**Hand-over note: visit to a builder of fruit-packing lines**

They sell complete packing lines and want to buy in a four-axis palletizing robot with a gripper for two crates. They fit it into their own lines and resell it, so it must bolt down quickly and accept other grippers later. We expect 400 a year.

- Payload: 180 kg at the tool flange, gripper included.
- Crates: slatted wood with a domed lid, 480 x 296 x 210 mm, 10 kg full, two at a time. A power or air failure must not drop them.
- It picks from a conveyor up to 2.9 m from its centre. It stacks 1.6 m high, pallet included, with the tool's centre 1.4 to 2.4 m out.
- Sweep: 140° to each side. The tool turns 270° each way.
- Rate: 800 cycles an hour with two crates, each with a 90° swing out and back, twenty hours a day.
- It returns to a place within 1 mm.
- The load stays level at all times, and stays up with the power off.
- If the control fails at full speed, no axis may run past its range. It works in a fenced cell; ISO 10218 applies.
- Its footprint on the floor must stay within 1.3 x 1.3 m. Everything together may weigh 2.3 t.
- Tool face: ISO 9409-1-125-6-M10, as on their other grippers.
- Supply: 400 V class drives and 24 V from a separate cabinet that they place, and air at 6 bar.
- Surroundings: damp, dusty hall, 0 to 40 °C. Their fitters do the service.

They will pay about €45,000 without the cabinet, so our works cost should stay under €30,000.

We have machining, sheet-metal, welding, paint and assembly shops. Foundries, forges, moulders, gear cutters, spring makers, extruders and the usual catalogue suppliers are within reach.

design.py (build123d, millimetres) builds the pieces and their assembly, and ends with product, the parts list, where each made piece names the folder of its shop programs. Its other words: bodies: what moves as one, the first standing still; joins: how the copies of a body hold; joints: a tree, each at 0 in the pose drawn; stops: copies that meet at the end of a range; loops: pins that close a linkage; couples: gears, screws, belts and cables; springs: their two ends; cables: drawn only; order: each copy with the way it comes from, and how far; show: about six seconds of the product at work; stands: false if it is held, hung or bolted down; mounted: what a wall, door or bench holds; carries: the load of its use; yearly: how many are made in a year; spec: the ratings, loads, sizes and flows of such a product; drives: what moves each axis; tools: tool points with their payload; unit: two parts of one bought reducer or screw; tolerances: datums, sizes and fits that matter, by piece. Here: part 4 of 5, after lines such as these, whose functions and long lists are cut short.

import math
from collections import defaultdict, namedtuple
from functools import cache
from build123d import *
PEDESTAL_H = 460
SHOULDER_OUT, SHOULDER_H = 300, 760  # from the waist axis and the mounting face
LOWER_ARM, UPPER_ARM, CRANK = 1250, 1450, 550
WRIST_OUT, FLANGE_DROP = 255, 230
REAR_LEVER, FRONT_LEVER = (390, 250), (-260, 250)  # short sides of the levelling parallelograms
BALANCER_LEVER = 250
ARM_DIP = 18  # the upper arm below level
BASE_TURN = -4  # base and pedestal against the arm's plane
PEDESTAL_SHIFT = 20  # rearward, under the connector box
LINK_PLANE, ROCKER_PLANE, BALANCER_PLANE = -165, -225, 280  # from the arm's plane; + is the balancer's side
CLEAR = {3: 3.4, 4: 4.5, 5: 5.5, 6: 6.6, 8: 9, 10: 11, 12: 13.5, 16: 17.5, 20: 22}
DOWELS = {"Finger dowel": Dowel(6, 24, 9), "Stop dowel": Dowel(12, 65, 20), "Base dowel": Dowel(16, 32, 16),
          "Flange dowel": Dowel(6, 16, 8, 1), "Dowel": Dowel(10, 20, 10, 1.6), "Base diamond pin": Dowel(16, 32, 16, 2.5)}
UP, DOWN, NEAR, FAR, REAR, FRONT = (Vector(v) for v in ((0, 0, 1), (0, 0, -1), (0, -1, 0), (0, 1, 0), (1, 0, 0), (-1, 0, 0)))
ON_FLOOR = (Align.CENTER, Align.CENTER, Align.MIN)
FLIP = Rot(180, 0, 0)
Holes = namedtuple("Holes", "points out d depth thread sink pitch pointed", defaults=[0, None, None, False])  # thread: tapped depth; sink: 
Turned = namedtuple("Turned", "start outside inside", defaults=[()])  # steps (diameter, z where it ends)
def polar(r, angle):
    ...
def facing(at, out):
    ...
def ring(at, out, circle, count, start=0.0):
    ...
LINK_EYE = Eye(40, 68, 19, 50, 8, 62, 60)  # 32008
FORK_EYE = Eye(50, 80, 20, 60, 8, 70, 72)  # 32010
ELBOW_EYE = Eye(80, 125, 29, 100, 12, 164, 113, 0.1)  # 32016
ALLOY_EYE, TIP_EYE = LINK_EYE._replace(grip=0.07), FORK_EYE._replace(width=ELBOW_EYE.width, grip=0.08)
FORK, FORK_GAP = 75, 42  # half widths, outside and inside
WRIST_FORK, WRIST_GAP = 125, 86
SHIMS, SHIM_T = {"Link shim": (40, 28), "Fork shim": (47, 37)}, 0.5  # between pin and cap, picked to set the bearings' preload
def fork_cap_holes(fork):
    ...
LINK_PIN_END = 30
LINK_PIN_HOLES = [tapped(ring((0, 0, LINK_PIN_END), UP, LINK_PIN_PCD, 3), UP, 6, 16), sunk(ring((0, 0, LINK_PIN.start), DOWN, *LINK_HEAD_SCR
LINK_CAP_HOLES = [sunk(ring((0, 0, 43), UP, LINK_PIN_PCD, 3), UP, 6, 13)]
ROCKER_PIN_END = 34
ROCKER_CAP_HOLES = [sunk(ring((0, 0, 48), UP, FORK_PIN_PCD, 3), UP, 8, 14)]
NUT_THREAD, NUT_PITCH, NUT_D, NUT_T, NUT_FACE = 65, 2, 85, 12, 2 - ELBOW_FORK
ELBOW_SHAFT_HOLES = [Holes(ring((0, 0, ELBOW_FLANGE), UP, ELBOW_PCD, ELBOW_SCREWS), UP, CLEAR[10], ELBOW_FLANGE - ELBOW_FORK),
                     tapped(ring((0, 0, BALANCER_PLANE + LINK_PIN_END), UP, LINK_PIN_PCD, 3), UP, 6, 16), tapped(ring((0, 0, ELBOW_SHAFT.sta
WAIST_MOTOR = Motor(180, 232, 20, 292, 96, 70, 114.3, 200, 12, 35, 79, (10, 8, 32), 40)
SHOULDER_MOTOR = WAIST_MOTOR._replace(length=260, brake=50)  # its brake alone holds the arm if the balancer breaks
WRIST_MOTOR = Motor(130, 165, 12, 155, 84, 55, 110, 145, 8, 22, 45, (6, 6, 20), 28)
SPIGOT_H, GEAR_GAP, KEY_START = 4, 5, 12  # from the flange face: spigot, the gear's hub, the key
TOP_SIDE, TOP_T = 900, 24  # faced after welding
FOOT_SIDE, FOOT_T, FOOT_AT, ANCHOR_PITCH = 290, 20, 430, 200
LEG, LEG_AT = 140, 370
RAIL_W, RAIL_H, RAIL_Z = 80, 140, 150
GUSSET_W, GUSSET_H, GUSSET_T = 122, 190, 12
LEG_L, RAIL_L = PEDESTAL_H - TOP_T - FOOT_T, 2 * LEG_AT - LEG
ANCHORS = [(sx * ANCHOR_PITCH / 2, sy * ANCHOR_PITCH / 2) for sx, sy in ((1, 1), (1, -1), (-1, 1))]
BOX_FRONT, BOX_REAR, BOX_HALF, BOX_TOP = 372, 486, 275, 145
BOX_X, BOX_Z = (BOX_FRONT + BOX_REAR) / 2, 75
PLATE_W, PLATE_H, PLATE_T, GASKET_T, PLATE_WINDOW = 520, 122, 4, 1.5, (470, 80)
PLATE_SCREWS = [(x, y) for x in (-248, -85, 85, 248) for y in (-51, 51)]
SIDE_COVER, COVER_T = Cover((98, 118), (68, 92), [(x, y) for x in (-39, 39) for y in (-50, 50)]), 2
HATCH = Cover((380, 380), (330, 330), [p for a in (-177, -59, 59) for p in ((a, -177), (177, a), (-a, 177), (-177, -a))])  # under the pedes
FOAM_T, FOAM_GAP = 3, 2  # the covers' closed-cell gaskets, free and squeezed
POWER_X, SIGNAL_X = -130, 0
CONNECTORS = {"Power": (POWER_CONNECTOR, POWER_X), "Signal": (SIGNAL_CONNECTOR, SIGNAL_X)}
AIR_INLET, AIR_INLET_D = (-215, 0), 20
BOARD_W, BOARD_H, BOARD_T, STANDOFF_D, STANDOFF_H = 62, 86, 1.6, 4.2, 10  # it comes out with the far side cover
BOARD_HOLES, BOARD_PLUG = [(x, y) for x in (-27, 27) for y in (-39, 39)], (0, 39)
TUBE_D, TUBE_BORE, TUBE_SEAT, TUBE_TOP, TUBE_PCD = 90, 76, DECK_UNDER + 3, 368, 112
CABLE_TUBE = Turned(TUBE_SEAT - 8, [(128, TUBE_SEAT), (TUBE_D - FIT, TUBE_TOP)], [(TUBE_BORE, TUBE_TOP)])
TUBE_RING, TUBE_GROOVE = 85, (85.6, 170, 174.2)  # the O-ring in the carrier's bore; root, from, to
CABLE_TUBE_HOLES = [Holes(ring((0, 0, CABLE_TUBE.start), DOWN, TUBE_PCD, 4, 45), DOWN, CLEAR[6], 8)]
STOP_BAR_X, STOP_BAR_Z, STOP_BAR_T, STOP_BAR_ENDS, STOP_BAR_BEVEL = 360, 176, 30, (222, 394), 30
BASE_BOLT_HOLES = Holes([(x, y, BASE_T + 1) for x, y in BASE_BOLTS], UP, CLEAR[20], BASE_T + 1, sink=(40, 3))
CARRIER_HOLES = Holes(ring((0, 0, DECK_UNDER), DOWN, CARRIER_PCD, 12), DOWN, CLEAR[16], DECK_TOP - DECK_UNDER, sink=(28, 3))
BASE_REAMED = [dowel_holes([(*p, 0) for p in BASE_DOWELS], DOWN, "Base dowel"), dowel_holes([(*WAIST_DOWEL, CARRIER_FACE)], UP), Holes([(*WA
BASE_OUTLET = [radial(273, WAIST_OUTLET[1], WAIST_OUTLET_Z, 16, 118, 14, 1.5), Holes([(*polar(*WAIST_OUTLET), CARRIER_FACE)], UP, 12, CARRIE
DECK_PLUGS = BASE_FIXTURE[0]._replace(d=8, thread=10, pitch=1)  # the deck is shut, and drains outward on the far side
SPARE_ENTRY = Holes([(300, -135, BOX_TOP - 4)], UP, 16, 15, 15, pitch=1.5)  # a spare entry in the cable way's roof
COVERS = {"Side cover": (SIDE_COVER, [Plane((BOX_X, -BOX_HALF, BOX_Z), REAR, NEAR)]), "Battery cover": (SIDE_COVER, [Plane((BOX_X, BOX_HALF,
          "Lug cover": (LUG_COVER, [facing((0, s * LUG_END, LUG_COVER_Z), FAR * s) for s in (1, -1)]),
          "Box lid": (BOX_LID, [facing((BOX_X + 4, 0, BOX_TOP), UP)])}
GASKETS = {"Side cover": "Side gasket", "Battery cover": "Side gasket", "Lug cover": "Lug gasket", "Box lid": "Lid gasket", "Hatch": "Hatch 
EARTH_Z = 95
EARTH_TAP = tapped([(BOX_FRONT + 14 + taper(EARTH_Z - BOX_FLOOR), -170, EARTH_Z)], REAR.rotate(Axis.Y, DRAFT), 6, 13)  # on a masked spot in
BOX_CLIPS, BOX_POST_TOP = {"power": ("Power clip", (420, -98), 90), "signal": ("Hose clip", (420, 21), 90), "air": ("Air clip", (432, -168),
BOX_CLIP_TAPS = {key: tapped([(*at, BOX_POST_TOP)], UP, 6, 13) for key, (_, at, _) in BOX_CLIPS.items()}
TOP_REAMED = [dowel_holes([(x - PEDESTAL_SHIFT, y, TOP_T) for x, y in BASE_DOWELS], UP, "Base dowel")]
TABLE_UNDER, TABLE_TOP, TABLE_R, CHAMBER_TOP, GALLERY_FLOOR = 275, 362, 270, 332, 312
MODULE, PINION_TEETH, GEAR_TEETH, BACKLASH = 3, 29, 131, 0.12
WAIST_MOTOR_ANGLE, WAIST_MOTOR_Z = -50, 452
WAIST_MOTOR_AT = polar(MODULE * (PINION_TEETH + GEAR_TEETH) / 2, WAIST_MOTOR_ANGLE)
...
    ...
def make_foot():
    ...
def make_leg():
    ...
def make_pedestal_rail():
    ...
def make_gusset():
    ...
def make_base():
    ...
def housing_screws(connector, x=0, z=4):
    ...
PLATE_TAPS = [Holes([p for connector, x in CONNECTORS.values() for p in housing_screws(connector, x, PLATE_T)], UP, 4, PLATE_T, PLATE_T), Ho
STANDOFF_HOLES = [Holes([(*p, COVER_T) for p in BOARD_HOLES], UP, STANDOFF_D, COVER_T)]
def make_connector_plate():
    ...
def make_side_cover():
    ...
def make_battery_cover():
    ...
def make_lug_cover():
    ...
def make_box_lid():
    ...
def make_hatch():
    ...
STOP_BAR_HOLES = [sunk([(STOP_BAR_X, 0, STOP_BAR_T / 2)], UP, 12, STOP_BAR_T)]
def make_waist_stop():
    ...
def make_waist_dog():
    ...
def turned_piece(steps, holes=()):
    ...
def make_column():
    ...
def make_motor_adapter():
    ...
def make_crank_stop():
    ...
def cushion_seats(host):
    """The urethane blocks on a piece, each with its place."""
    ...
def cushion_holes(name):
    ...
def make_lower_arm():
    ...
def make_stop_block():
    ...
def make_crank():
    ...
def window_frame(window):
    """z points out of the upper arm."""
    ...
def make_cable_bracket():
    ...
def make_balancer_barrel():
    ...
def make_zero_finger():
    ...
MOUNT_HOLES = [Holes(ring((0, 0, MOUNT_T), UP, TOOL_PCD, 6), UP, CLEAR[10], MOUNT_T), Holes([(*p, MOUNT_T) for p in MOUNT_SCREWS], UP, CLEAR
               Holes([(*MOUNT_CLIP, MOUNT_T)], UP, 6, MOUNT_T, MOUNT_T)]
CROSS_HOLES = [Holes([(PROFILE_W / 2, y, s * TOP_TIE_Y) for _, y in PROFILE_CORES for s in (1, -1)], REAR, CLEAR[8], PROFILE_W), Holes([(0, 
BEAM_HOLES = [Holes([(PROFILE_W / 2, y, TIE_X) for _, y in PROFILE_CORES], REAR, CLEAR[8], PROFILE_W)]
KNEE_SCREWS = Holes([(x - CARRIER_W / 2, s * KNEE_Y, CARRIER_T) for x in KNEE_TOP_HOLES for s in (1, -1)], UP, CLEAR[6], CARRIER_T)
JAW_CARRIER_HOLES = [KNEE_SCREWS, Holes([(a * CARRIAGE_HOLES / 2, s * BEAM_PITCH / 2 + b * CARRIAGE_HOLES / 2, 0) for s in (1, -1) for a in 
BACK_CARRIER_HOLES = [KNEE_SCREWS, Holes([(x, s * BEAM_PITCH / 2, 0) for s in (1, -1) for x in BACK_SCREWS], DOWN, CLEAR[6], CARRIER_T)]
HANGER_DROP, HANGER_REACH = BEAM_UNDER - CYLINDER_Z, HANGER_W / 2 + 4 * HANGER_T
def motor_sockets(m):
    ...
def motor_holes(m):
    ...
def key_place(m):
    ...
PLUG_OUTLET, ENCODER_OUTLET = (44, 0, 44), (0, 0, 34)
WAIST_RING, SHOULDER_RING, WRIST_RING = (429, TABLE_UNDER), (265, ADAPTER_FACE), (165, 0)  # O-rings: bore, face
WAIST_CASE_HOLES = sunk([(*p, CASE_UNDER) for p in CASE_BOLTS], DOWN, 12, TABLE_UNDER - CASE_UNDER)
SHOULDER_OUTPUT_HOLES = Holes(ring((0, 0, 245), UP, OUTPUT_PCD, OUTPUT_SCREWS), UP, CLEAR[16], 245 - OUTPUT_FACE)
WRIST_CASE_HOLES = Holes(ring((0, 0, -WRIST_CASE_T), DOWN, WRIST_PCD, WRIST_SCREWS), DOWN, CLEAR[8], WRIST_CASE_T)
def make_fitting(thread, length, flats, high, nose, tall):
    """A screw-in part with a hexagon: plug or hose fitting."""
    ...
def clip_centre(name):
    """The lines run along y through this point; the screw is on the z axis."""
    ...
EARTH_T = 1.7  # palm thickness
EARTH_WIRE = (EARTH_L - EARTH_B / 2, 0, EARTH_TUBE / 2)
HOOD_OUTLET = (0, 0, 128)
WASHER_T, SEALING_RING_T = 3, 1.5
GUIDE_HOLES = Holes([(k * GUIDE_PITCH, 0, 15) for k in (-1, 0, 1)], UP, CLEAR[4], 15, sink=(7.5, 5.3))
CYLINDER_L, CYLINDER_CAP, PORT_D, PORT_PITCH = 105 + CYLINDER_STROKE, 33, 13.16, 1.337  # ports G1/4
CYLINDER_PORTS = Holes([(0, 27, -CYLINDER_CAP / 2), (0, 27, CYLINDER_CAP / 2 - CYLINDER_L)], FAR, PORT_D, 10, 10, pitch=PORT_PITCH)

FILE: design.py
CYLINDER_TAPS = [*[Holes(ring((0, 0, z), out, CYLINDER_SCREWS * math.sqrt(2), 4, 45), out, 6, 16, 16) for z, out in ((0, UP), (-CYLINDER_L, DOWN))], CYLINDER_PORTS]
REED_LEADS = [((27, 0, -CYLINDER_CAP - 32), UP), ((27, 0, CYLINDER_CAP + 32 - CYLINDER_L), DOWN)]  # jaw open, jaw shut
# The check valve in the closing port holds the crate if a hose bursts; a short hose from the tee in the opening port unlocks it
PORT_FITTINGS = {"Check valve": 30, "Hose tee": 18}  # how far each stands out
PILOT_H, PILOT_OUT = 12, 16  # the side ports: height, and reach from the fitting's axis


def make_port_fitting(name, side):
    """A hose fitting with a second port on its side."""
    tall = PORT_FITTINGS[name]
    with BuildPart() as fitting:
        add(make_fitting(PORT_D, 8, 17, tall - 12, 12, tall))
        add(rod((0, 0, PILOT_H), side, 8, PILOT_OUT))
    return fitting.part


def make_cylinder_body():
    with BuildPart() as body:
        for side, z0, z1 in ((54, -CYLINDER_CAP, 0), (51, CYLINDER_CAP - CYLINDER_L, -CYLINDER_CAP), (54, -CYLINDER_L, CYLINDER_CAP - CYLINDER_L)):
            with BuildSketch(Plane.XY.offset(z0)):
                RectangleRounded(side, side, 5)
            extrude(amount=z1 - z0)
        Cylinder(17.5, 21, align=ON_FLOOR)
        add([rod(at, along, 6, 29) for at, along in REED_LEADS])
        bore(CYLINDER_CAP - CYLINDER_L, [(40, -CYLINDER_CAP), (16.1, 21)])
        machine(CYLINDER_TAPS)
    return body.part


def make_cylinder_rod():
    shoulder = JAW_X - CYLINDER_X
    return turned_piece(Turned(CYLINDER_CAP - CYLINDER_L + CYLINDER_STROKE - JAW_TRAVEL, [(39.9, -CYLINDER_CAP - JAW_TRAVEL), (16, shoulder), (12, shoulder + 24)]))


VALVE_HOLES = Holes([(TIE_X - VALVE_X, y, 5) for y in (-25, 25)], UP, CLEAR[6], 5)


def make_valve():
    with BuildPart() as valve:
        with Locations((17, 0)):
            Box(80, 70, 5, align=ON_FLOOR)
        Box(46, 70, 68, align=ON_FLOOR)
        with Locations((0, 0, 34)):  # the two coils
            Box(30, 124, 30, align=ON_FLOOR)
        add([rod((-23, y, AIR_PORT_Z), FRONT, 14, 14) for y in AIR_PORTS])
        machine([VALVE_HOLES])
    return valve.part


AIR_BLOCK_HOLES, AIR_SWITCH = Holes(ring((0, 0, 7), UP, 88, 2), UP, CLEAR[4], 7), (0, 70, AIR_PORT_Z - 8)


def make_air_block():
    """Air comes in at the middle port through a non-return valve, and leaves by the outer two; the pressure switch stands on its side."""
    with BuildPart() as block:
        Box(100, PROFILE_W, AIR_BLOCK_HOLES.depth, align=ON_FLOOR)
        Box(46, 70, 62, align=ON_FLOOR)
        add([rod((-23, y, AIR_PORT_Z), FRONT, 14 if y else 20, 14) for y in AIR_PORTS] + [rod(AIR_SWITCH, NEAR, 22, 40)])
        machine([AIR_BLOCK_HOLES])
    return block.part


JUNCTION_HOLES = Holes(ring((0, 0, 7), UP, JUNCTION_SIZE[0] + 14, 2), UP, CLEAR[4], 7)


def make_junction_box():
    length, width, height = JUNCTION_SIZE
    with BuildPart() as box:
        Box(length + 28, width, JUNCTION_HOLES.depth, align=ON_FLOOR)
        Box(length, width, height, align=ON_FLOOR)
        add([rod((x, -width, height / 2), FAR, 10, 2 * width) for x in JUNCTION_PORTS] + [rod((JUNCTION_PORTS[-1], 0, height), UP, 10, 8), rod((0, 0, height), UP, 18, 14)])  # plugs, gland
        machine([JUNCTION_HOLES])
    return box.part


def make_crate():
    """Closed end boards with a hand hole, two slats a side, and a crowned cover between two battens."""
    with BuildPart() as crate:
        Box(CRATE_L, CRATE_W, CRATE_H, align=ON_FLOOR)
        with BuildSketch(Plane.XZ):
            with Locations((0, CRATE_H)):
                Ellipse(CRATE_L / 2 - 40, 24)
                with GridLocations(CRATE_L - 40, 0, 2, 1):
                    Rectangle(40, 12)
        extrude(amount=CRATE_W / 2, both=True)
        with Locations((0, 0, 6)):
            Box(CRATE_L - 24, CRATE_W - 12, CRATE_H - 10, align=ON_FLOOR, mode=Mode.SUBTRACT)
        with Locations((0, 0, 0.7 * CRATE_H)):
            Box(CRATE_L - 24, CRATE_W, 3, mode=Mode.SUBTRACT)
        with BuildSketch(Plane.YZ):
            with Locations((0, CRATE_H - 45)):
                SlotOverall(80, 26)
        extrude(amount=CRATE_L, both=True, mode=Mode.SUBTRACT)
    return crate.part


# ================================================================ where each copy stands, what carries it, and when it goes in
places, bodies, joins = defaultdict(list), defaultdict(list, base=[]), []


def put(piece, body, *where):
    first = len(places[piece])
    places[piece] += where
    names = [f"{piece}-{first + k + 1}" for k in range(len(where))]
    bodies[body] += names
    return names


def join(these, those, how):
    joins.extend([a, b, how] for a in these for b in those)
    return these


def point(frame, *local):
    return [round(v, 4) for v in (frame * Pos(*local)).position]


def way(frame, local):
    return [round(v, 6) for v in ((frame * Pos(Vector(local))).position - frame.position).normalized()]


def step(copies, frame=None, local=UP, travel=300):
    return [{"put": copies, "from": way(frame, local), "travel": travel} if frame is not None else {"put": copies}]


def group(name, steps, frame, local=UP, travel=600):
    return [{"group": name, "steps": steps}, *step(["@" + name], frame, local, travel)]


def seats(holes, frame, lift=0.0):
    return [frame * facing(Vector(p) + holes.out * (lift - (holes.sink[1] if holes.sink else 0)), holes.out).location for p in holes.points]


def fasten(piece, body, holes, frame, lift=0.0):
    length = piece.rpartition("x")[2]
    return step(put(piece, body, *seats(holes, frame, lift)), frame, holes.out, (int(length) if length.isdigit() else 15) + 25)


def grease_ports(body, ports, frame):
    return [s for piece, p in zip(("Grease nipple", "Drain plug"), ports.points) for s in fasten(piece, body, ports._replace(points=[p]), frame)]


def upright(at, angle=0, plane=0):
    return Pos(Vector(at)) * Rot(90, 0, 0) * Rot(0, 0, angle) * Pos(0, 0, plane)


def drive_in(dowel, body, holes, frame, host, pilot=(0, 0, 0)):
    """Dowels, pressed into the host. A diamond pin's lands stand square to the line from its pilot."""
    size, out = DOWELS[dowel], holes.out
    spots = [frame * Plane(Vector(p) - out * size.depth, out.cross(Vector(p) - pilot).cross(out), out).location for p in holes.points]
    return step(join(put(dowel, body, *spots), host, "press"), frame, out, size.length + 10)


clip_frames = {}


def clip(name, body, holes, frame, angle, travel=40, key=None):
    at = seats(holes, frame)[0] * Rot(0, 0, angle)
    clip_frames[key or body] = at * Pos(clip_centre(name))
    return step(put(name, body, at), at, UP, travel) + fasten("Screw M6x12", body, holes, frame, CLIP_LEG)


def fit_cushions(host, body, frame):
    steps = []
    for name, seat in cushion_seats(host):
        at = frame * seat
        steps += step(join(put(name, body, at), [f"{host}-1"], "glue"), at, UP, 40) + fasten("Button screw M6x16", body, cushion_holes(name), at)
    return steps


def fit_eye(eye, frame, host, body, pin_body):
    """Both bearings and seals of an eye."""
    kind, steps = {40: "Link", 50: "Fork", 80: "Elbow"}[eye.bore], []
    for side in (frame, frame * FLIP):
        at = side * Pos(0, 0, eye.cone - eye.wide)
        steps += step(join(put(f"{kind} bearing cup", body, at), host, "press") + put(f"{kind} bearing cone", pin_body, at), side, UP, 100)
        steps += step(join(put(f"Seal {eye.land}", body, side * Pos(0, 0, eye.width / 2) * FLIP), host, "press"), side, UP, 100)
    return steps


def shim(kind, body, frame, z):
    return step(put(f"{kind} shim", body, frame * Pos(0, 0, z)), frame, UP, 20)


def link_cap(frame, body):
    return shim("Link", body, frame, LINK_PIN_END) + step(put("Link cap", body, frame), frame, UP, 30) + fasten("Screw M6x20", body, LINK_CAP_HOLES[0], frame)

def link_pivot(frame, link, body, lug_body):
    """Steps for the eye with its spacer, for the pin and for the cap; z points from the lug to the cap."""
    pin = step(put("Link pin", lug_body, frame), frame, DOWN, 140) + fasten("Screw M6x16", lug_body, LINK_PIN_HOLES[1], frame)
    return fit_eye(LINK_EYE, frame, link, body, lug_body) + step(put("Link spacer", lug_body, frame), frame, DOWN, 60), pin, link_cap(frame, lug_body)


def fork_pivot(kind, eye, fork, frame, host, body, fork_body):
    pin, (outer, inner) = put(f"{kind} pin", fork_body, frame), fork_cap_holes(fork)
    closing = step(pin, frame, DOWN, 2 * fork + 20) + shim("Fork", fork_body, frame, fork - SHIM_T)
    closing += step(put(f"{kind} cap", fork_body, frame), frame, UP, 80) + fasten("Screw M8x20", fork_body, outer, frame) + fasten("Screw M8x20", fork_body, inner, frame)
    return fit_eye(eye, frame, host, body, fork_body), closing


def motor(kind, m, frame, body, rotor, gear, screw, floor, turn_to=0.0):
    """A servo motor with its key, pinion and axial screw, built aside."""
    shaft = frame * Rot(0, 0, turn_to)
    unit = [n for part in ("stator", "brake", "encoder") for n in put(f"{kind} motor {part}", body, frame)] + put(f"{kind} motor rotor", rotor, shaft)
    steps = step(unit) + step(put(f"Key {m.key[0]}", rotor, shaft * key_place(m)), shaft, REAR, 120) + step(gear, frame, DOWN, 120)
    steps += fasten(screw, rotor, Holes([(0, 0, -m.reach - floor)], DOWN, 0, 0), frame)
    return group(rotor.replace("rotor", "motor"), steps, frame) + fasten("Screw M12x40" if m.screw == 12 else "Screw M8x25", body, motor_holes(m), frame)


outlets = {}


def plug_in(axis, m, frame, body):
    power, encoder = (frame * socket.location for socket in motor_sockets(m))
    outlets[axis] = [body, point(power, *PLUG_OUTLET), way(power, FRONT)], [body, point(encoder, *ENCODER_OUTLET), way(encoder, DOWN)]
    return step(put("Wrist plug" if m is WRIST_MOTOR else "Power plug", body, power), power, UP, 25) + step(put("Encoder plug", body, encoder), encoder, UP, 25)


WORLD, ROBOT = Location(), Pos(0, 0, PEDESTAL_H)
BASE, STAND = ROBOT * Rot(0, 0, BASE_TURN), Rot(0, 0, BASE_TURN) * Pos(PEDESTAL_SHIFT, 0, 0)
in_plane = lambda x, z: Vector(x, 0, z)
SHOULDER = in_plane(-SHOULDER_OUT, PEDESTAL_H + SHOULDER_H)
ELBOW = SHOULDER + UP * LOWER_ARM
WRIST = ELBOW - in_plane(*polar(UPPER_ARM, ARM_DIP))
CRANK_PIN, TAIL_PIN = (p + in_plane(*polar(CRANK, ARM_DIP)) for p in (SHOULDER, ELBOW))
REAR_FOOT, REAR_HEAD = (p + in_plane(*REAR_LEVER) for p in (SHOULDER, ELBOW))
FRONT_FOOT, FRONT_HEAD = (p + in_plane(*FRONT_LEVER) for p in (WRIST, ELBOW))
BALANCER_FOOT = SHOULDER + UP * BALANCER_LEVER
LOWER, UPPER, HAND, BALANCER = upright(SHOULDER, 90), upright(ELBOW, ARM_DIP), Pos(WRIST), Pos(ELBOW + NEAR * BALANCER_PLANE)
TOOL = HAND * Pos(-WRIST_OUT, 0, -FLANGE_DROP)
ARM_GROMMETS = [UPPER * window_frame(UPPER_WINDOWS[k]) * Pos(0, 0, -ALLOY_WALL) for k in (0, -1)]
JUNCTION, CYLINDERS = TOOL * Pos(JUNCTION_AT), {y: TOOL * Plane((CYLINDER_X, y, CYLINDER_Z), x_dir=UP, z_dir=REAR).location for y in (-CLAMP_Y, CLAMP_Y)}
AIR_BLOCK = TOOL * Pos(AIR_BLOCK_AT)
EARTH = seats(EARTH_TAP, BASE)[0]
CRANK_STOP = upright(point(ROBOT, *CRANK_STOP_AT), 0, -CRANK_STOP_T / 2)
PANEL = BASE * Plane.YZ.offset(BOX_REAR + GASKET_T).location * Pos(0, BOX_Z)
BOARD = BASE * COVERS["Battery cover"][1][0].location * Pos(0, 0, FOAM_GAP + COVER_T - STANDOFF_H) * Rot(0, 180, 0)


def build_pedestal():
    quarters = [STAND * Rot(0, 0, 90 * k) for k in range(4)]
    feet, legs = put("Foot", "base", *[q * Pos(FOOT_AT, FOOT_AT) for q in quarters]), put("Leg", "base", *[q * Pos(LEG_AT, LEG_AT, FOOT_T) for q in quarters])
    steps, gussets = step(feet) + step(legs, WORLD), []
    for k, q in enumerate(quarters):  # MIG fillet welds
        rail = put("Pedestal rail", "base", q * Pos(LEG_AT, RAIL_L / 2, RAIL_Z) * Rot(90, 0, 0))
        steps += step(join(rail, [legs[k], legs[k - 1]], "weld"), WORLD, UP, 450)
        pair = put("Gusset", "base", *[q * Pos(LEG_AT, LEG_AT, FOOT_T) * Rot(0, 0, a) * Pos(LEG / 2, GUSSET_T / 2) * Rot(90, 0, 0) for a in (0, 90)])
        gussets += join(pair, [legs[k], feet[k]], "weld")
        join([legs[k]], [feet[k]], "weld")
    at = STAND * Pos(0, 0, PEDESTAL_H - TOP_T)
    top = join(put("Pedestal top", "base", at), legs, "weld")  # bevelled and welded right through, under a fillet of 9 with its toes ground
    steps += step(gussets, WORLD, UP, 450) + step(top, WORLD)
    holes = TOP_REAMED[0]
    for dowel, hole, other in zip(("Base dowel", "Base diamond pin"), holes.points, holes.points[::-1]):
        steps += drive_in(dowel, "base", holes._replace(points=[hole]), at, top, other)
    return steps + step(put("Anchor", "base", *[q * Pos(FOOT_AT + x, FOOT_AT + y, FOOT_T) for q in quarters for x, y in ANCHORS]), WORLD, UP, 500)


def fit_cover(name, cover, seat, travel=300):
    at = seat * Pos(0, 0, FOAM_GAP)
    steps, sheet = step(put(GASKETS[name], "base", seat), seat, UP, travel), put(name, "base", at)
    if name == "Battery cover":
        cells = step(sheet) + step(join(put("Standoff", "base", *[hole * FLIP for hole in seats(STANDOFF_HOLES[0], at)]), sheet, "press"), at, UP, 30)
        cells += step(put("Battery board", "base", BOARD), BOARD, UP, 40) + fasten("Screw M3x8", "base", Holes([(*p, BOARD_T) for p in BOARD_HOLES], UP, 0, 0), BOARD)
        steps += group("battery cover", cells, at)
    else:
        steps += step(sheet, at, UP, travel)
    return steps + fasten("Screw M5x12", "base", Holes([(*p, COVER_T) for p in cover.screws], UP, 0, 0), at)


def build_connector_box():
    steps = step(put("Connector plate", "base", PANEL))
    for kind, (connector, x) in CONNECTORS.items():
        at = PANEL * Pos(x, 0, PLATE_T)
        steps += step(put(f"{kind} socket", "base", at), at) + fasten("Screw M4x8", "base", Holes(housing_screws(connector), UP, 0, 0), at) + step(put(f"{kind} hood", "base", at), at)
    steps += fasten("Air inlet", "base", PLATE_TAPS[1], PANEL)
    earth = step(put("Earth lug", "base", EARTH), EARTH, UP, 200) + fasten("Screw M6x12", "base", EARTH_TAP, BASE, EARTH_T)
    steps = earth + step(put("Plate gasket", "base", PANEL * Pos(0, 0, -GASKET_T)), PANEL) + group("connector plate", steps, PANEL)
    steps += fasten("Screw M6x12", "base", Holes([(*p, PLATE_T) for p in PLATE_SCREWS], UP, 0, 0), PANEL)
    for key, (name, _, angle) in BOX_CLIPS.items():
        steps += clip(name, "base", BOX_CLIP_TAPS[key], BASE, angle, 120, key)
    for name, (cover, faces) in COVERS.items():
        for face in faces:
            steps += fit_cover(name, cover, BASE * face.location)
    steps += fit_cover("Hatch", HATCH, BASE * Pos(0, 0, -TOP_T) * FLIP, 100)
    bar = BASE * Pos(0, 0, STOP_BAR_Z + STOP_BAR_T / 2)
    return steps + step(put("Waist stop", "base", bar), bar, REAR) + fasten("Screw M12x40", "base", STOP_BAR_HOLES[0], bar)


def build_waist(column):
    """Built upside down on the column, then set on the pedestal."""
    level = lambda z: ROBOT * Pos(0, 0, z)
    carrier, sleeve_gear = put("Waist reducer carrier", "base", BASE), put("Waist reducer input", "centre gear", ROBOT)
    bearing = lambda z, body: put("Gear bearing outer", body, level(z)) + join(put("Gear bearing inner", "centre gear", level(z)), sleeve_gear, "press")
    shaft = step(sleeve_gear) + step(bearing(CARRIER_TOP - GEAR_BEARING[2], "base"), WORLD, DOWN)
    shaft += step(put("Centre gear", "centre gear", level(GEAR_Z)), WORLD) + fasten("Screw M6x35", "centre gear", GEAR_HOLES[0], level(GEAR_Z)) + step(bearing(CHAMBER_TOP, "column"), WORLD)
    reducer = step(carrier + put("Waist reducer case", "column", ROBOT)) + group("centre gear", shaft, WORLD) + step(put("Waist O-ring", "column", level(WAIST_RING[1] - 1.2)), WORLD)
    steps = step(column) + step(join(put("Seal 90", "column", level(CHAMBER_TOP + 31) * FLIP), column, "press"), WORLD, DOWN)
    steps += step(put("Wave spring", "column", level(CHAMBER_TOP + GEAR_BEARING[2])), WORLD, DOWN)
    steps += group("waist reducer", reducer, WORLD, DOWN) + fasten("Screw M12x65", "column", WAIST_CASE_HOLES, ROBOT)
    steps += step(put("Waist dog", "column", *[level(TABLE_TOP) * Pos(*p) for p in DOGS]), WORLD, DOWN) + fasten("Screw M8x30", "column", DOG_SOCKETS[1], ROBOT)
    base = put("Base", "base", BASE)
    plugs = fasten("Outlet plug", "base", BASE_OUTLET[0], BASE) + fasten("Outlet plug", "base", SPARE_ENTRY, BASE) + fasten("Drain plug", "base", DECK_PLUGS, BASE)
    steps += group("base", step(base) + drive_in("Dowel", "base", BASE_REAMED[1], BASE, base) + plugs, WORLD, DOWN) + fasten("Screw M16x60", "base", CARRIER_HOLES, BASE)
    tube = put("Cable tube", "base", BASE)
    o_ring = join(put("Tube O-ring", "base", level(sum(TUBE_GROOVE[1:]) / 2)), tube, "press")  # stretched into its groove
    bushes = [s for end in (level(TUBE_TOP), level(CABLE_TUBE.start) * FLIP) for s in step(join(put("Tube bush", "base", end), tube, "press"), end, UP, 30)]
    steps += group("cable tube", step(tube) + step(o_ring, WORLD) + bushes, WORLD, DOWN, 450) + fasten("Screw M6x20", "base", CABLE_TUBE_HOLES[0], BASE)
    steps = group("waist", steps, WORLD)
    for seat in seats(BASE_BOLT_HOLES, BASE):
        steps.append({"put": put("Screw M20x50", "base", seat), "path": [[0, 0, 180], [round(seat.position.X), round(seat.position.Y), 0]]})
    for port in COLUMN_JIG:
        steps += fasten("Sealing ring", "column", port, ROBOT) + fasten("Grease plug", "column", port, ROBOT, SEALING_RING_T)
    steps += clip("Harness clip", "column", COLUMN_TAPS[1], ROBOT, 90) + clip("Harness clip", "column", COLUMN_TAPS[2], ROBOT, 90, key="wall")
    for k in range(2):
        steps += step(put("Waist grommet", "column", level(GLAND_Z - GROMMET_GRIP / 2 + k * GROMMET_T)), WORLD, UP, 40)
    steps += step(put("Waist gland", "column", level(GLAND_Z)), WORLD, UP, 40) + fasten("Screw M6x35", "column", GLAND_HOLES[0], level(GLAND_Z))
    steps += step(put("Crank stop", "column", CRANK_STOP), WORLD) + fasten("Screw M10x35", "column", CRANK_STOP_HOLES[0], CRANK_STOP)
    for s in (1, -1):
        at = upright(point(ROBOT, CABLE_WINDOW[0], 0, CABLE_WINDOW[1]), 0, s * sum(CHEEK_PLATE) / 2 - GROMMET_T / 2)
        steps += step(join(put("Cheek grommet", "column", at), column, "press"), at, UP * s, 60)
    at = ROBOT * Pos(*WAIST_MOTOR_AT, WAIST_MOTOR_Z) * Rot(0, 0, -90)
    foot = at * Rot(0, 0, PINION_TURN) * Pos(0, 0, -GEAR_GAP - PINION_L)
    pinion, seat = put("Waist pinion", "waist rotor", foot), foot * Pos(0, 0, PINION_BEARING_Z)
    rings = put("Pinion bearing outer", "column", seat) + join(put("Pinion bearing inner", "waist rotor", seat), pinion, "press")
    steps.append({"group": "pinion", "steps": step(pinion) + step(rings, WORLD)})
    return steps + motor("Waist", WAIST_MOTOR, at, "column", "waist rotor", ["@pinion"], "Screw M8x50", 35, PINION_TURN) + plug_in("waist", WAIST_MOTOR, at, "column")


PINION_TURN = 270 + WAIST_MOTOR_ANGLE * (1 + GEAR_TEETH / PINION_TEETH) + 180 / PINION_TEETH  # a gap faces a tooth


def build_shoulder(column, lower, crank):
    swing = upright(SHOULDER, ARM_DIP)
    journal = join(put("Hub journal", "crank", swing), crank, "press")
    bearing = put("Hub bearing outer", "lower arm", LOWER * Pos(0, 0, HUB_IN)) + join(put("Hub bearing inner", "crank", LOWER * Pos(0, 0, HUB_IN)), journal, "press")
    fit_hub = lambda s, host, body, at: step(host) + drive_in("Dowel", body, hub_reamed(s)[0], at, host) + fasten("Drain plug", body, hub_outlet(s)[0], at)
    block = LOWER * Pos(0, 0, HUB_OUT)
    steps = fit_hub(1, lower, "lower arm", LOWER) + clip("Harness clip", "lower arm", LOWER_JIG[2], LOWER, -90, 150) + clip("Harness clip", "lower arm", LOWER_JIG[3], LOWER, -90, key="root")
    stop_block = put("Stop block", "lower arm", block)
    steps += step(stop_block, block) + fasten("Screw M10x50", "lower arm", STOP_BLOCK_HOLES[0], block) + drive_in("Stop dowel", "lower arm", LOWER_REAMED[2], LOWER, lower + stop_block)
    guides = [s for name, z in (("Guide disc", -HUB_IN), ("Harness roller", GUIDE_DISC_T - HUB_IN), ("Guide disc", GUIDE_DISC_T + ROLLER_L - HUB_IN)) for s in step(put(name, "crank", swing * Pos(0, 0, z)), swing)]
    steps += fit_cushions("Lower arm", "lower arm", LOWER)
    steps += group("crank", fit_hub(-1, crank, "crank", swing) + fit_cushions("Crank", "crank", swing) + step(journal, swing) + guides + step(bearing, swing), LOWER, DOWN)
    steps = fit_cushions("Column", "column", ROBOT) + fit_cushions("Crank stop", "column", CRANK_STOP) + group("lower arm", steps, WORLD)
    for axis, body, side, turn_to in (("shoulder", "lower arm", upright(SHOULDER), 90), ("elbow", "crank", upright(SHOULDER) * Rot(0, 180, 0), -ARM_DIP)):
        output, adapter, at = side * Rot(0, 0, turn_to), side * Pos(0, 0, ADAPTER_FACE), side * Pos(0, 0, ADAPTER_FACE + ADAPTER_H)
        steps += step(put("Shoulder reducer case", "column", side) + put("Shoulder reducer output", body, output), side) + fasten("Screw M16x140", body, SHOULDER_OUTPUT_HOLES, output)
        steps += step(put("Shoulder O-ring", "column", side * Pos(0, 0, SHOULDER_RING[1] - 1.2)), side)
        plate = put("Motor adapter", "column", adapter)
        steps += step(plate, side) + fasten("Screw M12x60", "column", ADAPTER_HOLES, adapter) + grease_ports("column", ADAPTER_PORTS, adapter)
        steps += step(join(put("Seal 50", "column", at * Pos(0, 0, -9) * FLIP), plate, "press"), side)
        gear = put("Shoulder reducer input", f"{axis} rotor", at)
        steps += motor("Shoulder", SHOULDER_MOTOR, at, "column", f"{axis} rotor", gear, "Screw M8x30", 15) + plug_in(axis, SHOULDER_MOTOR, at, "column")
    return steps


def build_wrist(housing):
    under = HAND * Pos(-WRIST_OUT, 0, TUB_FACE - WRIST_ADAPTER_T)
    at, adapter = under * Pos(0, 0, WRIST_ADAPTER_H) * Rot(0, 0, 90), put("Wrist adapter", "wrist", under)
    drive = step(adapter) + step(join(put("Seal 35", "wrist", at * Pos(0, 0, -9) * FLIP), adapter, "press"), WORLD)
    drive += fasten("Grease nipple", "wrist", WRIST_INLET, under)
    steps = step(housing) + group("wrist adapter", drive, WORLD, DOWN) + step(put("Wrist O-ring", "wrist", under * Pos(0, 0, -1.2)), WORLD, DOWN)
    steps += step(put("Wrist reducer case", "wrist", under) + put("Wrist reducer output", "tool", under), WORLD, DOWN) + fasten("Screw M8x50", "wrist", WRIST_CASE_HOLES, under)
    steps += motor("Wrist", WRIST_MOTOR, at, "wrist", "wrist rotor", put("Wrist reducer input", "wrist rotor", at), "Screw M6x30", 15) + plug_in("flange", WRIST_MOTOR, at, "wrist")
    flange = put("Tool flange", "tool", TOOL)
    steps += group("tool flange", step(flange) + drive_in("Flange dowel", "tool", TOOL_FLANGE_REAMED[1], TOOL, flange) + fasten("Drain plug", "tool", FLANGE_OUTLET[0], TOOL), WORLD, DOWN)
    steps += fasten("Screw M8x30", "tool", TOOL_FLANGE_HOLES[0], TOOL) + clip("Hose clip", "wrist", WRIST_CLIP_TAP, HAND, 0)
    flat = under * FINGER_SEAT.location
    finger = put("Zero finger", "wrist", flat)
    steps += step(finger, flat, UP, 60) + fasten("Screw M6x30", "wrist", FINGER_HOLES[0], flat) + drive_in("Finger dowel", "wrist", WRIST_ADAPTER_REAMED[0], under, adapter + finger)
    return group("wrist", steps, WORLD, FRONT)


def build_balancer():
    top, foot = upright(ELBOW, 0, BALANCER_PLANE), upright(BALANCER_FOOT, 0, BALANCER_PLANE)
    upper, lower = BALANCER * Pos(0, 0, -TOP_EYE_H) * FLIP, BALANCER * Pos(0, 0, -TOP_EYE_H - BARREL_SPAN) * Rot(0, 0, 90)
    head, top_eye, rod_eye = put("Balancer head", "balancer", lower), put("Top eye", "balancer", top), put("Rod eye", "balancer rod", foot)
    floor, piston = lower * Pos(0, 0, HEAD_FLOOR), BALANCER * Pos(0, 0, PISTON_Z)
    steps = step(head) + step(join(put("Rod bush", "balancer", lower), head, "press"), WORLD) + step(join(put("Rod wiper", "balancer", lower), head, "press"), WORLD, DOWN)
    steps += fasten("Bush nipple", "balancer", HEAD_PORTS[0], lower) + fasten("Drain plug", "balancer", HEAD_PORTS[1], lower)
    steps += step(put("Spring guide", "balancer", floor), WORLD) + fasten("Screw M16x60", "balancer", HEAD_SINKS[0], lower)
    for name in SPRINGS:
        steps += step(put(name, "balancer", floor), WORLD, UP, 800)
    plunger = step(put("Balancer rod", "balancer rod", BALANCER * Pos(0, 0, ROD_Z))) + step(put("Piston", "balancer rod", piston), WORLD)
    plunger += fasten("Screw M20x60", "balancer rod", Holes([(0, 0, PISTON_T)], UP, 0, 0), piston) + [{"put": put("Guide ring", "balancer rod", piston), "in_place": "wound"}]
    eye, pin, cap = link_pivot(foot, rod_eye, "balancer rod", "column")
    steps += group("plunger", plunger, WORLD, UP, 900) + group("rod eye", step(rod_eye) + eye, WORLD, DOWN)
    steps += step(join(put("Rod pin", "balancer rod", foot * Pos(0, ROD_EYE_H - ROD_PIN_AT, ROD_PIN_L / 2)), rod_eye, "press"), foot, UP, 60)
    lid = step(top_eye) + fit_eye(LINK_EYE, top, top_eye, "balancer", "lower arm") + step(put("Balancer head", "balancer", upper), WORLD, DOWN) + fasten("Screw M16x60", "balancer", HEAD_HOLES[0], upper)
    lid += fasten("Breather", "balancer", HEAD_PORTS[0], upper) + fasten("Grease nipple", "balancer", HEAD_PORTS[1], upper)
    steps += step(put("Balancer barrel", "balancer", lower * Pos(0, 0, HEAD_SEAT)), WORLD, UP, 900) + group("balancer top", lid, WORLD)
    steps = group("balancer", steps, WORLD, NEAR) + cap + link_cap(top, "lower arm")
    return pin, steps + step(put("Eye cover", "balancer", top), top) + fasten("Screw M5x16", "balancer", EYE_COVER_HOLES[0], top)


def build_linkage():
    upper, housing = put("Upper arm", "upper arm", UPPER), put("Wrist housing", "wrist", HAND)
    tip_eye, wrist_pin = fork_pivot("Wrist", TIP_EYE, WRIST_FORK, upright(WRIST), upper, "upper arm", "wrist")
    steps = group("upper arm", step(upper) + fit_eye(ELBOW_EYE, UPPER, upper, "upper arm", "lower arm") + tip_eye, WORLD)
    bracket = UPPER * Plane((BRACKET_X, BRACKET_Y, BRACKET_Z), x_dir=FRONT, z_dir=FAR).location
    steps += step(put("Cable bracket", "upper arm", bracket), bracket) + fasten("Screw M6x12", "upper arm", UPPER_JIG[0], UPPER, BRACKET_T)
    for at in ARM_GROMMETS:
        steps += step(join(put("Arm grommet", "upper arm", at), upper, "press"), at, UP, 40)
    axle = upright(ELBOW)
    steps += step(put("Elbow sleeve", "lower arm", axle), WORLD, FAR) + step(put("Elbow shaft", "lower arm", axle), WORLD, NEAR, 650) + fasten("Screw M10x30", "lower arm", ELBOW_SHAFT_HOLES[0], axle)
    steps += step(put("Elbow nut", "lower arm", axle * Pos(0, 0, NUT_FACE)), WORLD, FAR)
    at = upright(ELBOW, 0, ROCKER_PLANE)
    rocker, closing = put("Rocker", "rocker", at), []
    levelling = step(rocker) + fit_eye(FORK_EYE, at, rocker, "rocker", "lower arm")
    for name, foot, head, angle, lug_body, side in (("Rear link", REAR_FOOT, REAR_HEAD, 90, "column", Location()), ("Front link", FRONT_FOOT, FRONT_HEAD, ARM_DIP, "wrist", FLIP)):
        body = name.lower()
        link = put(name, body, upright(foot, angle, LINK_PLANE))
        head_eye, head_pin, head_cap = link_pivot(upright(head, 0, LINK_PLANE), link, body, "rocker")
        foot_eye, foot_pin, foot_cap = link_pivot(upright(foot, 0, LINK_PLANE) * side, link, body, lug_body)
        levelling += head_pin + group(body, step(link) + head_eye + foot_eye, WORLD, NEAR) + head_cap
        closing += foot_pin + foot_cap
    steps += group("levelling links", levelling, WORLD, FAR)
    steps[-1]["turn"] = {"at": list(ELBOW), "axis": list(NEAR), "angle": 8}  # the rear link swings in behind its lug
    steps += shim("Fork", "lower arm", at * FLIP, ROCKER_PIN_END) + step(put("Rocker cap", "lower arm", at * FLIP), WORLD, FAR) + fasten("Screw M8x20", "lower arm", ROCKER_CAP_HOLES[0], at * FLIP)
    steps += build_wrist(housing) + wrist_pin + closing
    link = put("Drive link", "drive link", upright(CRANK_PIN, 90))
    low_eye, low_pin = fork_pivot("Fork", FORK_EYE, FORK, upright(CRANK_PIN, ARM_DIP), link, "drive link", "crank")
    high_eye, high_pin = fork_pivot("Fork", FORK_EYE, FORK, upright(TAIL_PIN, ARM_DIP) * FLIP, link, "drive link", "upper arm")
    return steps + group("drive link", step(link) + low_eye + high_eye, WORLD, REAR) + low_pin + high_pin

def build_gripper():
    along_x, along_y = Plane.YZ.location, Plane.XZ.location
    nuts = lambda size, where: put(f"Slot nut M{size}", "tool", *[TOOL * p for p in where])

    def capped(beam, at, length):
        return [s for end in (at, at * Rot(0, 180, 0)) for s in step(join(put("End cap", "tool", end * Pos(0, 0, length / 2)), beam, "press"), end, UP, 40)]

    def tie_screws(holes, at, s):
        return fasten("Button screw M8x45", "tool", holes._replace(points=[(s * x, y, z) for x, y, z in holes.points], out=REAR * s), at)

    def jaw(frame, plate, bar, top, body):
        at, face = frame * Pos(CARRIER_W / 2, 0, top), frame * Plane((0, 0, 0), x_dir=FAR, z_dir=FRONT).location
        steps = step(put("Jaw knee", body, *[frame * Pos(0, s * KNEE_Y + KNEE_T / 2, top) * along_y for s in (1, -1)])) + step(put(bar, body, at), WORLD) + fasten("Screw M6x20", body, KNEE_SCREWS, at)
        screws = Holes([(s * KNEE_Y, -top - z, JAW_T) for s in (1, -1) for z in KNEE_SIDE_HOLES], UP, 0, 0)
        sheet = put(plate, body, face)
        lining = join(put("Jaw lining", body, face * Pos(0, -LINING_Z, JAW_T)), sheet, "glue")
        return steps + step(sheet, face) + fasten("Button screw M6x16", body, screws, face) + step(lining, face), at

    frame, caps = step(put("Tie beam", "tool", *[TOOL * Pos(0, s * TOP_TIE_Y, CROSS_Z) * along_x for s in (1, -1)])), []
    crosses = [TOOL * Pos(s * BEAM_PITCH / 2, 0, CROSS_Z) * along_y for s in (1, -1)]
    for s, at in zip((1, -1), crosses):
        beam = put("Cross beam", "tool", at)
        frame += step(beam, WORLD, REAR * s) + tie_screws(CROSS_HOLES[0], at, s)
        caps += capped(beam, at, CROSS_L)
    frame += step(nuts(6, [Pos(x, y, -POST_L - MOUNT_T) * Rot(0, 0, 90) for x, y in MOUNT_SCREWS]), WORLD, NEAR, 500)
    for name, y in (("near jaw", -CLAMP_Y), ("far jaw", CLAMP_Y)):
        steps, sides = step(put("Tie beam", "tool", TOOL * Pos(TIE_X, y, BEAM_Z) * along_y)), [y - BEAM_PITCH / 2, y + BEAM_PITCH / 2]
        steps += step(nuts(6, [Pos(TIE_X, y + p[1], BEAM_Z + PROFILE_H / 2) * Rot(0, 0, 90) for p in VALVE_HOLES.points]), WORLD, NEAR)
        carriage_x, hanger_xs = JAW_X + JAW_T + CARRIER_W / 2, [CYLINDER_X + end - HANGER_REACH for end in (HANGER_T, -CYLINDER_L)]
        rail_x, back_x = carriage_x + JAW_TRAVEL / 2, BACK_X - JAW_T - CARRIER_W / 2
        for s, side in zip((-1, 1), sides):
            at, under = TOOL * Pos(0, side, BEAM_Z) * along_x, lambda x: Pos(x, side, BEAM_UNDER) * FLIP
            beam = put("Clamp beam", "tool", at)
            slid = nuts(6, [Pos(x * BEAM_PITCH / 2, side, BEAM_Z + PROFILE_H / 2) for x in (1, -1)] + [under(x + a) for x in hanger_xs for a in (-15, 15)] + [under(back_x - x) for x in BACK_SCREWS])
            for unit, holes in ((JUNCTION_AT, JUNCTION_HOLES), (AIR_BLOCK_AT, AIR_BLOCK_HOLES)):
                if side == unit[1]:
                    slid += nuts(4, [Pos(unit) * Pos(p.X, 0) for p in holes.points])
            steps += step(beam, WORLD, FAR * s) + tie_screws(BEAM_HOLES[0], at, s) + step(slid + nuts(4, [under(rail_x + p[0]) for p in GUIDE_HOLES.points]), WORLD, FRONT, 800)
            steps += step(put("Guide rail", "tool", TOOL * under(rail_x)), WORLD, DOWN) + fasten("Screw M4x16", "tool", GUIDE_HOLES, TOOL * under(rail_x))
            steps += step(put("Carriage", name, TOOL * under(carriage_x)), WORLD, REAR) + capped(beam, at, BEAM_L)
        hangers, cylinder = [TOOL * Plane((x, y, BEAM_UNDER), x_dir=FAR, z_dir=DOWN).location for x in hanger_xs], CYLINDERS[y]
        slung = step(put("Cylinder", "tool", cylinder) + put("Cylinder rod", name, cylinder))
        for fitting, port in zip(PORT_FITTINGS, CYLINDER_PORTS.points):
            slung += fasten(fitting, "tool", CYLINDER_PORTS._replace(points=[port]), cylinder)
        for hanger, holes in zip(hangers, CYLINDER_TAPS):
            slung += step(put("Cylinder hanger", "tool", hanger), cylinder, holes.out, 100) + fasten("Screw M6x16", "tool", holes, cylinder, HANGER_T)
        steps += group(name + " cylinder", slung, WORLD, DOWN)
        for hanger in hangers:
            steps += fasten("Screw M6x12", "tool", Holes([(a * BEAM_PITCH / 2, b * 15, HANGER_T) for a in (1, -1) for b in (1, -1)], UP, 0, 0), hanger)
        moving, at = jaw(TOOL * Pos(JAW_X + JAW_T, y), "Clamp plate", "Jaw carrier", JAW_TOP, name)
        steps += group(name, moving, WORLD, REAR) + fasten("Screw M4x14", name, JAW_CARRIER_HOLES[1], at) + step(put("Rod nut", name, cylinder * Pos(0, 0, JAW_X + JAW_T - CYLINDER_X)), cylinder)
        fixed, at = jaw(TOOL * Pos(BACK_X - JAW_T, y) * Rot(0, 0, 180), "Back plate", "Back carrier", BACK_TOP, "tool")
        crate = put("Crate", "tool", TOOL * Pos(CRATE_X, y, CRATE_Z))
        steps += step(crate, WORLD, FRONT, 700) + group(name + " back", fixed, WORLD, FRONT) + fasten("Screw M6x16", "tool", BACK_CARRIER_HOLES[1], at)
        valve = TOOL * Pos(VALVE_X, y, BEAM_Z + PROFILE_H / 2)
        frame += group(name.replace("jaw", "clamp"), steps + step(put("Valve", "tool", valve), WORLD) + fasten("Screw M6x12", "tool", VALVE_HOLES, valve), WORLD, DOWN)
    for at in crosses:
        frame += fasten("Washer", "tool", CROSS_HOLES[1], at) + fasten("Screw M6x70", "tool", CROSS_HOLES[1], at, WASHER_T)
    frame += step(put("Junction box", "tool", JUNCTION), WORLD) + fasten("Screw M4x14", "tool", JUNCTION_HOLES, JUNCTION)
    frame += step(put("Air block", "tool", AIR_BLOCK), WORLD) + fasten("Screw M4x14", "tool", AIR_BLOCK_HOLES, AIR_BLOCK)
    mount = TOOL * Pos(0, 0, -POST_L - MOUNT_T)
    steps = drive_in("Dowel", "tool", TOOL_FLANGE_REAMED[0], TOOL, ["Tool flange-1"]) + step(put("Gripper post", "tool", TOOL), WORLD, DOWN)
    steps += fasten("Screw M10x25", "tool", TOOL_FLANGE_HOLES[1], TOOL, POST_FLANGE) + step(put("Gripper mount", "tool", mount), WORLD, DOWN)
    steps += fasten("Screw M10x25", "tool", POST_HOLES[1], TOOL, MOUNT_T) + clip("Hose clip", "tool", MOUNT_HOLES[2], mount, 180)
    return steps + group("gripper", frame + caps, WORLD, DOWN, 400) + fasten("Screw M6x20", "tool", MOUNT_HOLES[1], mount)


def build():
    column, lower, crank = put("Column", "column", ROBOT), put("Lower arm", "lower arm", LOWER), put("Crank", "crank", upright(SHOULDER, ARM_DIP))
    balancer_pin, balancer = build_balancer()
    return build_pedestal() + build_waist(column) + build_connector_box() + balancer_pin + build_shoulder(column, lower, crank) + build_linkage() + balancer + build_gripper()


order = build()


# ================================================================ harness
def via(body, frame, at, direction):
    return [body, point(frame, *at), way(frame, direction)]


def cable(d, *through, finish="black rubber"):
    return {"d": d, "finish": finish, "through": list(through)}


# Each line of the waist, by its angle there: its clip in the connector box, and its place in that clip.
BOX_LINES = {0: ("power", 0, 9), 72: ("power", 8.7, -2), 252: ("power", -8.7, -2), 180: ("power", 0, -10.5), 216: ("air", 0, 0),
             108: ("signal", 0, 6), 144: ("signal", 6.9, 1), 324: ("signal", -6.9, 1), 36: ("signal", 3.8, -5.8), 288: ("signal", -3.8, -5.8)}
SHOULDER_LOOP = [(-452, 533, 147), (-502, 632, 86), (-450, 734, 47), (-364, 813, 46)]  # x, z, heading


def through_waist(socket, height, angle, depth=-11):
    """From the connector plate through a clip, under the deck, and up the cable tube to the gland.
    The 700 mm from clip to gland share the waist's turn, 230 degrees a metre; the lines are torsion cables for 360."""
    (x, y), (key, across, up) = polar(BUNDLE_R, angle), BOX_LINES[angle]
    lane = (BASE.inverse() * clip_frames[key] * Pos(across, 0, up)).position
    return [via("base", PANEL, (socket, height, depth), DOWN), via("base", clip_frames[key], (across, 0, up), FAR), via("base", BASE, (330, 0.75 * lane.Y, lane.Z - 10), (-1, -lane.Y / 330, -0.15)),
            via("base", ROBOT, (100, y, 18 + 0.4 * x), FRONT), via("base", ROBOT, (x, y, CABLE_TUBE.start), UP), *[via("column", ROBOT, (x, y, GLAND_Z + z), UP) for z in (-2, 2 * GROMMET_T - GROMMET_GRIP)]]


def to_shoulder(s, z):
    """Across the column and out of the window in a cheek; s = -1 is the near side."""
    return [via("column", ROBOT, (-105, s * 85, z + 14), (-1, s * 0.8, 0)), via("column", ROBOT, (CABLE_WINDOW[0], s * 205, z), FAR * s), via("column", ROBOT, (CABLE_WINDOW[0], s * 275, z), FAR * s)]


def in_clip(body, d, way_through=FAR):
    """A line's place in the clip on that body."""
    across, up = (HOSE_LINES if body in ("wrist", "tool") else HARNESS_LINES)[d]
    return via(body, clip_frames[body], (across, 0, up), way_through)


def along_arms(d):
    """From the column's clips in a loop between the guide discs to the lower arm's clips, in a slack wave to the grommet behind the elbow, and inside the upper arm to its last window.
    The loop is 620 long, with a quarter twist. With the arm right back it has 100 to spare and lies on the roller; right forward it hangs in front of the column, bent to a radius of 55."""
    (along, n), (across, up), (tip, elbow) = ARM_LINES[d], HARNESS_LINES[d], ARM_GROMMETS
    loop = [via("column" if k < 3 else "lower arm", ROBOT * Plane(in_plane(x, z), FAR, in_plane(*polar(1, heading))).location * Rot(0, 0, 18 * k), (across, -up, 0), UP)
            for k, (x, z, heading) in enumerate(SHOULDER_LOOP, 1)]
    wave = [via("lower arm", LOWER, (x, across + 44 * s, 56 * s - up), REAR) for x, s in ((500, 1), (690, -1), (880, 1))]
    return [in_clip("column", d), via("column", clip_frames["wall"], (across, 0, up), FAR), *loop,
            via("lower arm", clip_frames["root"], (across, 0, up), FAR), via("lower arm", LOWER, (262, across - 2, -27 - up), REAR),
            in_clip("lower arm", d), *wave, via("lower arm", LOWER, (1030, across - 30, n), (1, -0.3, 0)), via("lower arm", LOWER, (1150, -150 - along, n), (1, -0.9, 0)),
            *[via("upper arm", elbow, (along, n, z), DOWN) for z in (GROMMET_T + 4, -4)], via("upper arm", UPPER, (0, 170 + along, n), FRONT),
            via("upper arm", UPPER, (-500, 114, n), (-1, -0.13, 0)), via("upper arm", UPPER, (-1150, 20, n), (-1, -0.1, 0)), *[via("upper arm", tip, (along, n, z), UP) for z in (-4, GROMMET_T + 4)]]


def round_flange(d, lift):
    """A loop for the wrist pivot leads to the clip on the housing. From there two loose turns lie round the post like a clock spring,
    and close to three or open to one as the flange turns."""
    turns = [via("tool", TOOL, (*polar(r, a), max(MOUNT_Z + 6, MOUNT_Z + 34 - 6 * k) + lift), (*polar(1, a - 90), 0)) for k in range(7) for r, a in [(62 + 8 * k, -90 * k)]]
    return [via("wrist", HAND, (160, -40 + lift, -210), DOWN), via("wrist", HAND, (20, -100, -314 + lift), (-1, -0.2, -0.1)), via("wrist", TOOL, (0, -105, -68 + lift), (-1, 0, 0.25)),
            via("wrist", TOOL, (-150 - lift, -80, 30), (-0.4, 0.2, 1)), in_clip("wrist", d, NEAR), via("wrist", TOOL, (-150 - lift, 62, 20), (0.5, 0.1, -1)),
            via("tool", TOOL, (-20, 60, -75 + lift), (1, 0, -0.3)), *turns, via("tool", TOOL, (0, 122, MOUNT_Z + 6 + lift), REAR), in_clip("tool", d)]


def clamp_leads(s):
    """From the junction box to both reed switches and both valve coils of a clamp; s = -1 is the near one."""
    y, (_, width, height) = s * CLAMP_Y, JUNCTION_SIZE
    level, ports = JUNCTION_AT[2] + height / 2, [via("tool", JUNCTION, (x, s * width, height / 2), FAR * s) for x in JUNCTION_PORTS]
    across = lambda k, to: via("tool", TOOL, (JUNCTION_AT[0] + JUNCTION_PORTS[k], s * to, level), FAR * s)
    reeds = [cable(3, ports[k], across(k, 85), via("tool", TOOL, (130, y + s * (12 * k - 12), BEAM_Z), FRONT), via("tool", TOOL, (38 - 8 * k, y + s * (12 * k - 6), BEAM_UNDER - 12), DOWN), via("tool", CYLINDERS[y], *lead))
             for k, lead in enumerate(REED_LEADS)]
    return reeds + [cable(4, ports[k], across(k, to), via("tool", TOOL, (VALVE_X - 15, y + s * coil, VALVE_Z), REAR)) for k, to, coil in ((2, 165, 50), (3, 76, -44))]


VALVE_Z, RED, HOSE = BEAM_Z + PROFILE_H / 2 + AIR_PORT_Z, "#7a2a2a plastic", "white plastic"
cables = [
    cable(26, via("base", PANEL, (POWER_X, 0, PLATE_T + HOOD_OUTLET[2]), UP), via("base", BASE, (765, -130, -90), DOWN), via("base", BASE, (600, -120, -330), (-1, 0, -0.7)), via("base", BASE, (380, -100, -440), FRONT), via("base", BASE, (100, -80, -446), FRONT)),
    cable(13, via("base", PANEL, (SIGNAL_X, 0, PLATE_T + HOOD_OUTLET[2]), UP), via("base", BASE, (705, 20, -180), DOWN), via("base", BASE, (480, 20, -445), FRONT), via("base", BASE, (100, -40, -452), FRONT)),
    cable(14, *through_waist(POWER_X, 22, 0), via("column", ROBOT, (18, -95, 500), (0, -1, 0.5)), outlets["waist"][0], finish=RED),
    cable(8, *through_waist(SIGNAL_X - 20, 0, 324), via("column", ROBOT, (-5, -115, 520), (0, -0.3, 1)), via("column", ROBOT, (-5, -130, 730), UP), outlets["waist"][1]),
    *[c for s, axis, a in ((-1, "shoulder", 252), (1, "elbow", 72)) for c in (
        cable(14, *through_waist(POWER_X, 7 * s, a), *to_shoulder(s, CHEEK_LINES[14]), via("column", ROBOT, (-275, s * 385, 590), (-0.5, s, 0.7)), outlets[axis][0], finish="#c8c8c2 plastic"),
        cable(8, *through_waist(SIGNAL_X + 7 * s, 0, a - 36 * s), *to_shoulder(s, CHEEK_LINES[8]), via("column", ROBOT, (-290, s * 540, 560), (-0.2, s, 0.5)), outlets[axis][1]))],
    # The wrist motor's leads hang in a loop that still passes freely round the arm's eye with the arm folded right down.
    cable(11, *through_waist(POWER_X, -22, 180), *along_arms(11), via("wrist", HAND, (80, 8, -250), FRONT), via("wrist", HAND, (-45, 0, -92), (-1, 0, 0.7)), outlets["flange"][0]),
    cable(8, *through_waist(SIGNAL_X + 20, 0, 144), *along_arms(8), via("wrist", HAND, (75, 28, -205), FRONT), via("wrist", HAND, (-40, 36, -92), (-1, 0, 0.8)), via("wrist", HAND, (-104, 40, 20), UP), outlets["flange"][1]),
    cable(12, *through_waist(*AIR_INLET, 216, -17), *along_arms(12), *round_flange(12, 0), via("tool", TOOL, (200, -52, -135), (1, 0, -0.2)), via("tool", AIR_BLOCK, (-37, 0, AIR_PORT_Z), REAR)),
    cable(10, *through_waist(SIGNAL_X, 10, 108), *along_arms(10), *round_flange(10, 11), via("tool", TOOL, (178, -42, -108), REAR), via("tool", TOOL, (JUNCTION_AT[0], 2, -118), (0, 1, -0.2)),
          via("tool", JUNCTION, (0, 0, JUNCTION_SIZE[2] + 14), DOWN)),
    cable(5, via("base", PANEL, (SIGNAL_X + 26, -8, -11), DOWN), via("base", BASE, (430, 80, 30), FAR), via("base", BASE, (405, 130, 115), FAR), via("base", BASE, (450, 185, 35), FAR),
          via("base", BOARD, (*BOARD_PLUG, BOARD_T), DOWN), finish=RED),
    *[cable(8, via("tool", AIR_BLOCK, (-37, port, AIR_PORT_Z), FRONT), via("tool", TOOL, (VALVE_X - 82, (AIR_BLOCK_AT[1] + port + s * CLAMP_Y) / 2, VALVE_Z + 14), FAR * s),
            via("tool", TOOL, (VALVE_X - 37, s * CLAMP_Y, VALVE_Z), REAR), finish=HOSE) for s, port in ((-1, AIR_PORTS[0]), (1, AIR_PORTS[2]))],
    cable(3, via("tool", JUNCTION, (JUNCTION_PORTS[-1], 0, JUNCTION_SIZE[2] + 8), UP), via("tool", TOOL, (300, 58, VALVE_Z), REAR), via("tool", AIR_BLOCK, AIR_SWITCH, NEAR)),
    *clamp_leads(-1), *clamp_leads(1),
    cable(4, via("base", PANEL, (POWER_X + 10, 28, -10), DOWN), via("base", BASE, (425, -112, EARTH_Z + 10), FRONT), via("base", EARTH, EARTH_WIRE, FRONT), finish="#9db52a plastic"),
    cable(12, via("base", PANEL, (*AIR_INLET, PLATE_T + 18), UP), via("base", BASE, (690, -175, -110), DOWN), via("base", BASE, (560, -150, -345), (-1, 0, -0.7)), via("base", BASE, (380, -125, -450), FRONT), via("base", BASE, (100, -105, -453), FRONT)),
    *[cable(6, via("tool", TOOL, (VALVE_X - 37, y + port, VALVE_Z), FRONT), via("tool", TOOL, (170, y - 50 + port / 2, BEAM_Z), (-1, 0, -0.3)),
            via("tool", TOOL, (CYLINDER_X + z + 22, y - 60 - tall, BEAM_UNDER - 20), DOWN), via("tool", TOOL, (CYLINDER_X + z, y - 27 - tall, CYLINDER_Z), FAR), finish=HOSE)
      for y in (-CLAMP_Y, CLAMP_Y) for port, (_, _, z), tall in zip(AIR_PORTS[::2], CYLINDER_PORTS.points, PORT_FITTINGS.values())],
    *[cable(4, *[via("tool", CYLINDERS[y], (0, 27 + PILOT_H + bow, z), DOWN) for z, bow in ((-CYLINDER_CAP / 2 - PILOT_OUT, 0), (-CYLINDER_L / 2, 4), (CYLINDER_CAP / 2 + PILOT_OUT - CYLINDER_L, 0))], finish=HOSE)
      for y in (-CLAMP_Y, CLAMP_Y)],
]


def copies(name, piece):
    return [place * piece for place in places[name]]


if __name__ == "__main__":
    assembly = Compound(children=[
        *copies("Pedestal top", make_pedestal_top()),  # Pedestal top
        *copies("Foot", make_foot()),  # Foot
        *copies("Leg", make_leg()),  # Leg
        *copies("Pedestal rail", make_pedestal_rail()),  # Pedestal rail
        *copies("Gusset", make_gusset()),  # Gusset
        *copies("Waist stop", make_waist_stop()),  # Waist stop
        *copies("Waist dog", make_waist_dog()),  # Waist dog
        *copies("Connector plate", make_connector_plate()),  # Connector plate
        *copies("Side cover", make_side_cover()),  # Side cover
        *copies("Battery cover", make_battery_cover()),  # Battery cover
        *copies("Lug cover", make_lug_cover()),  # Lug cover
        *copies("Box lid", make_box_lid()),  # Box lid
        *copies("Hatch", make_hatch()),  # Hatch
        *copies("Zero finger", make_zero_finger()),  # Zero finger
        *copies("Stop block", make_stop_block()),  # Stop block
        *copies("Cable bracket", make_cable_bracket()),  # Cable bracket
        *copies("Crank stop", make_crank_stop()),  # Crank stop
        *copies("Balancer barrel", make_balancer_barrel()),  # Balancer barrel
        *copies("Base", make_base()),  # Base
        *copies("Column", make_column()),  # Column
        *copies("Motor adapter", make_motor_adapter()),  # Motor adapter
        *copies("Lower arm", make_lower_arm()),  # Lower arm
        *copies("Crank", make_crank()),  # Crank
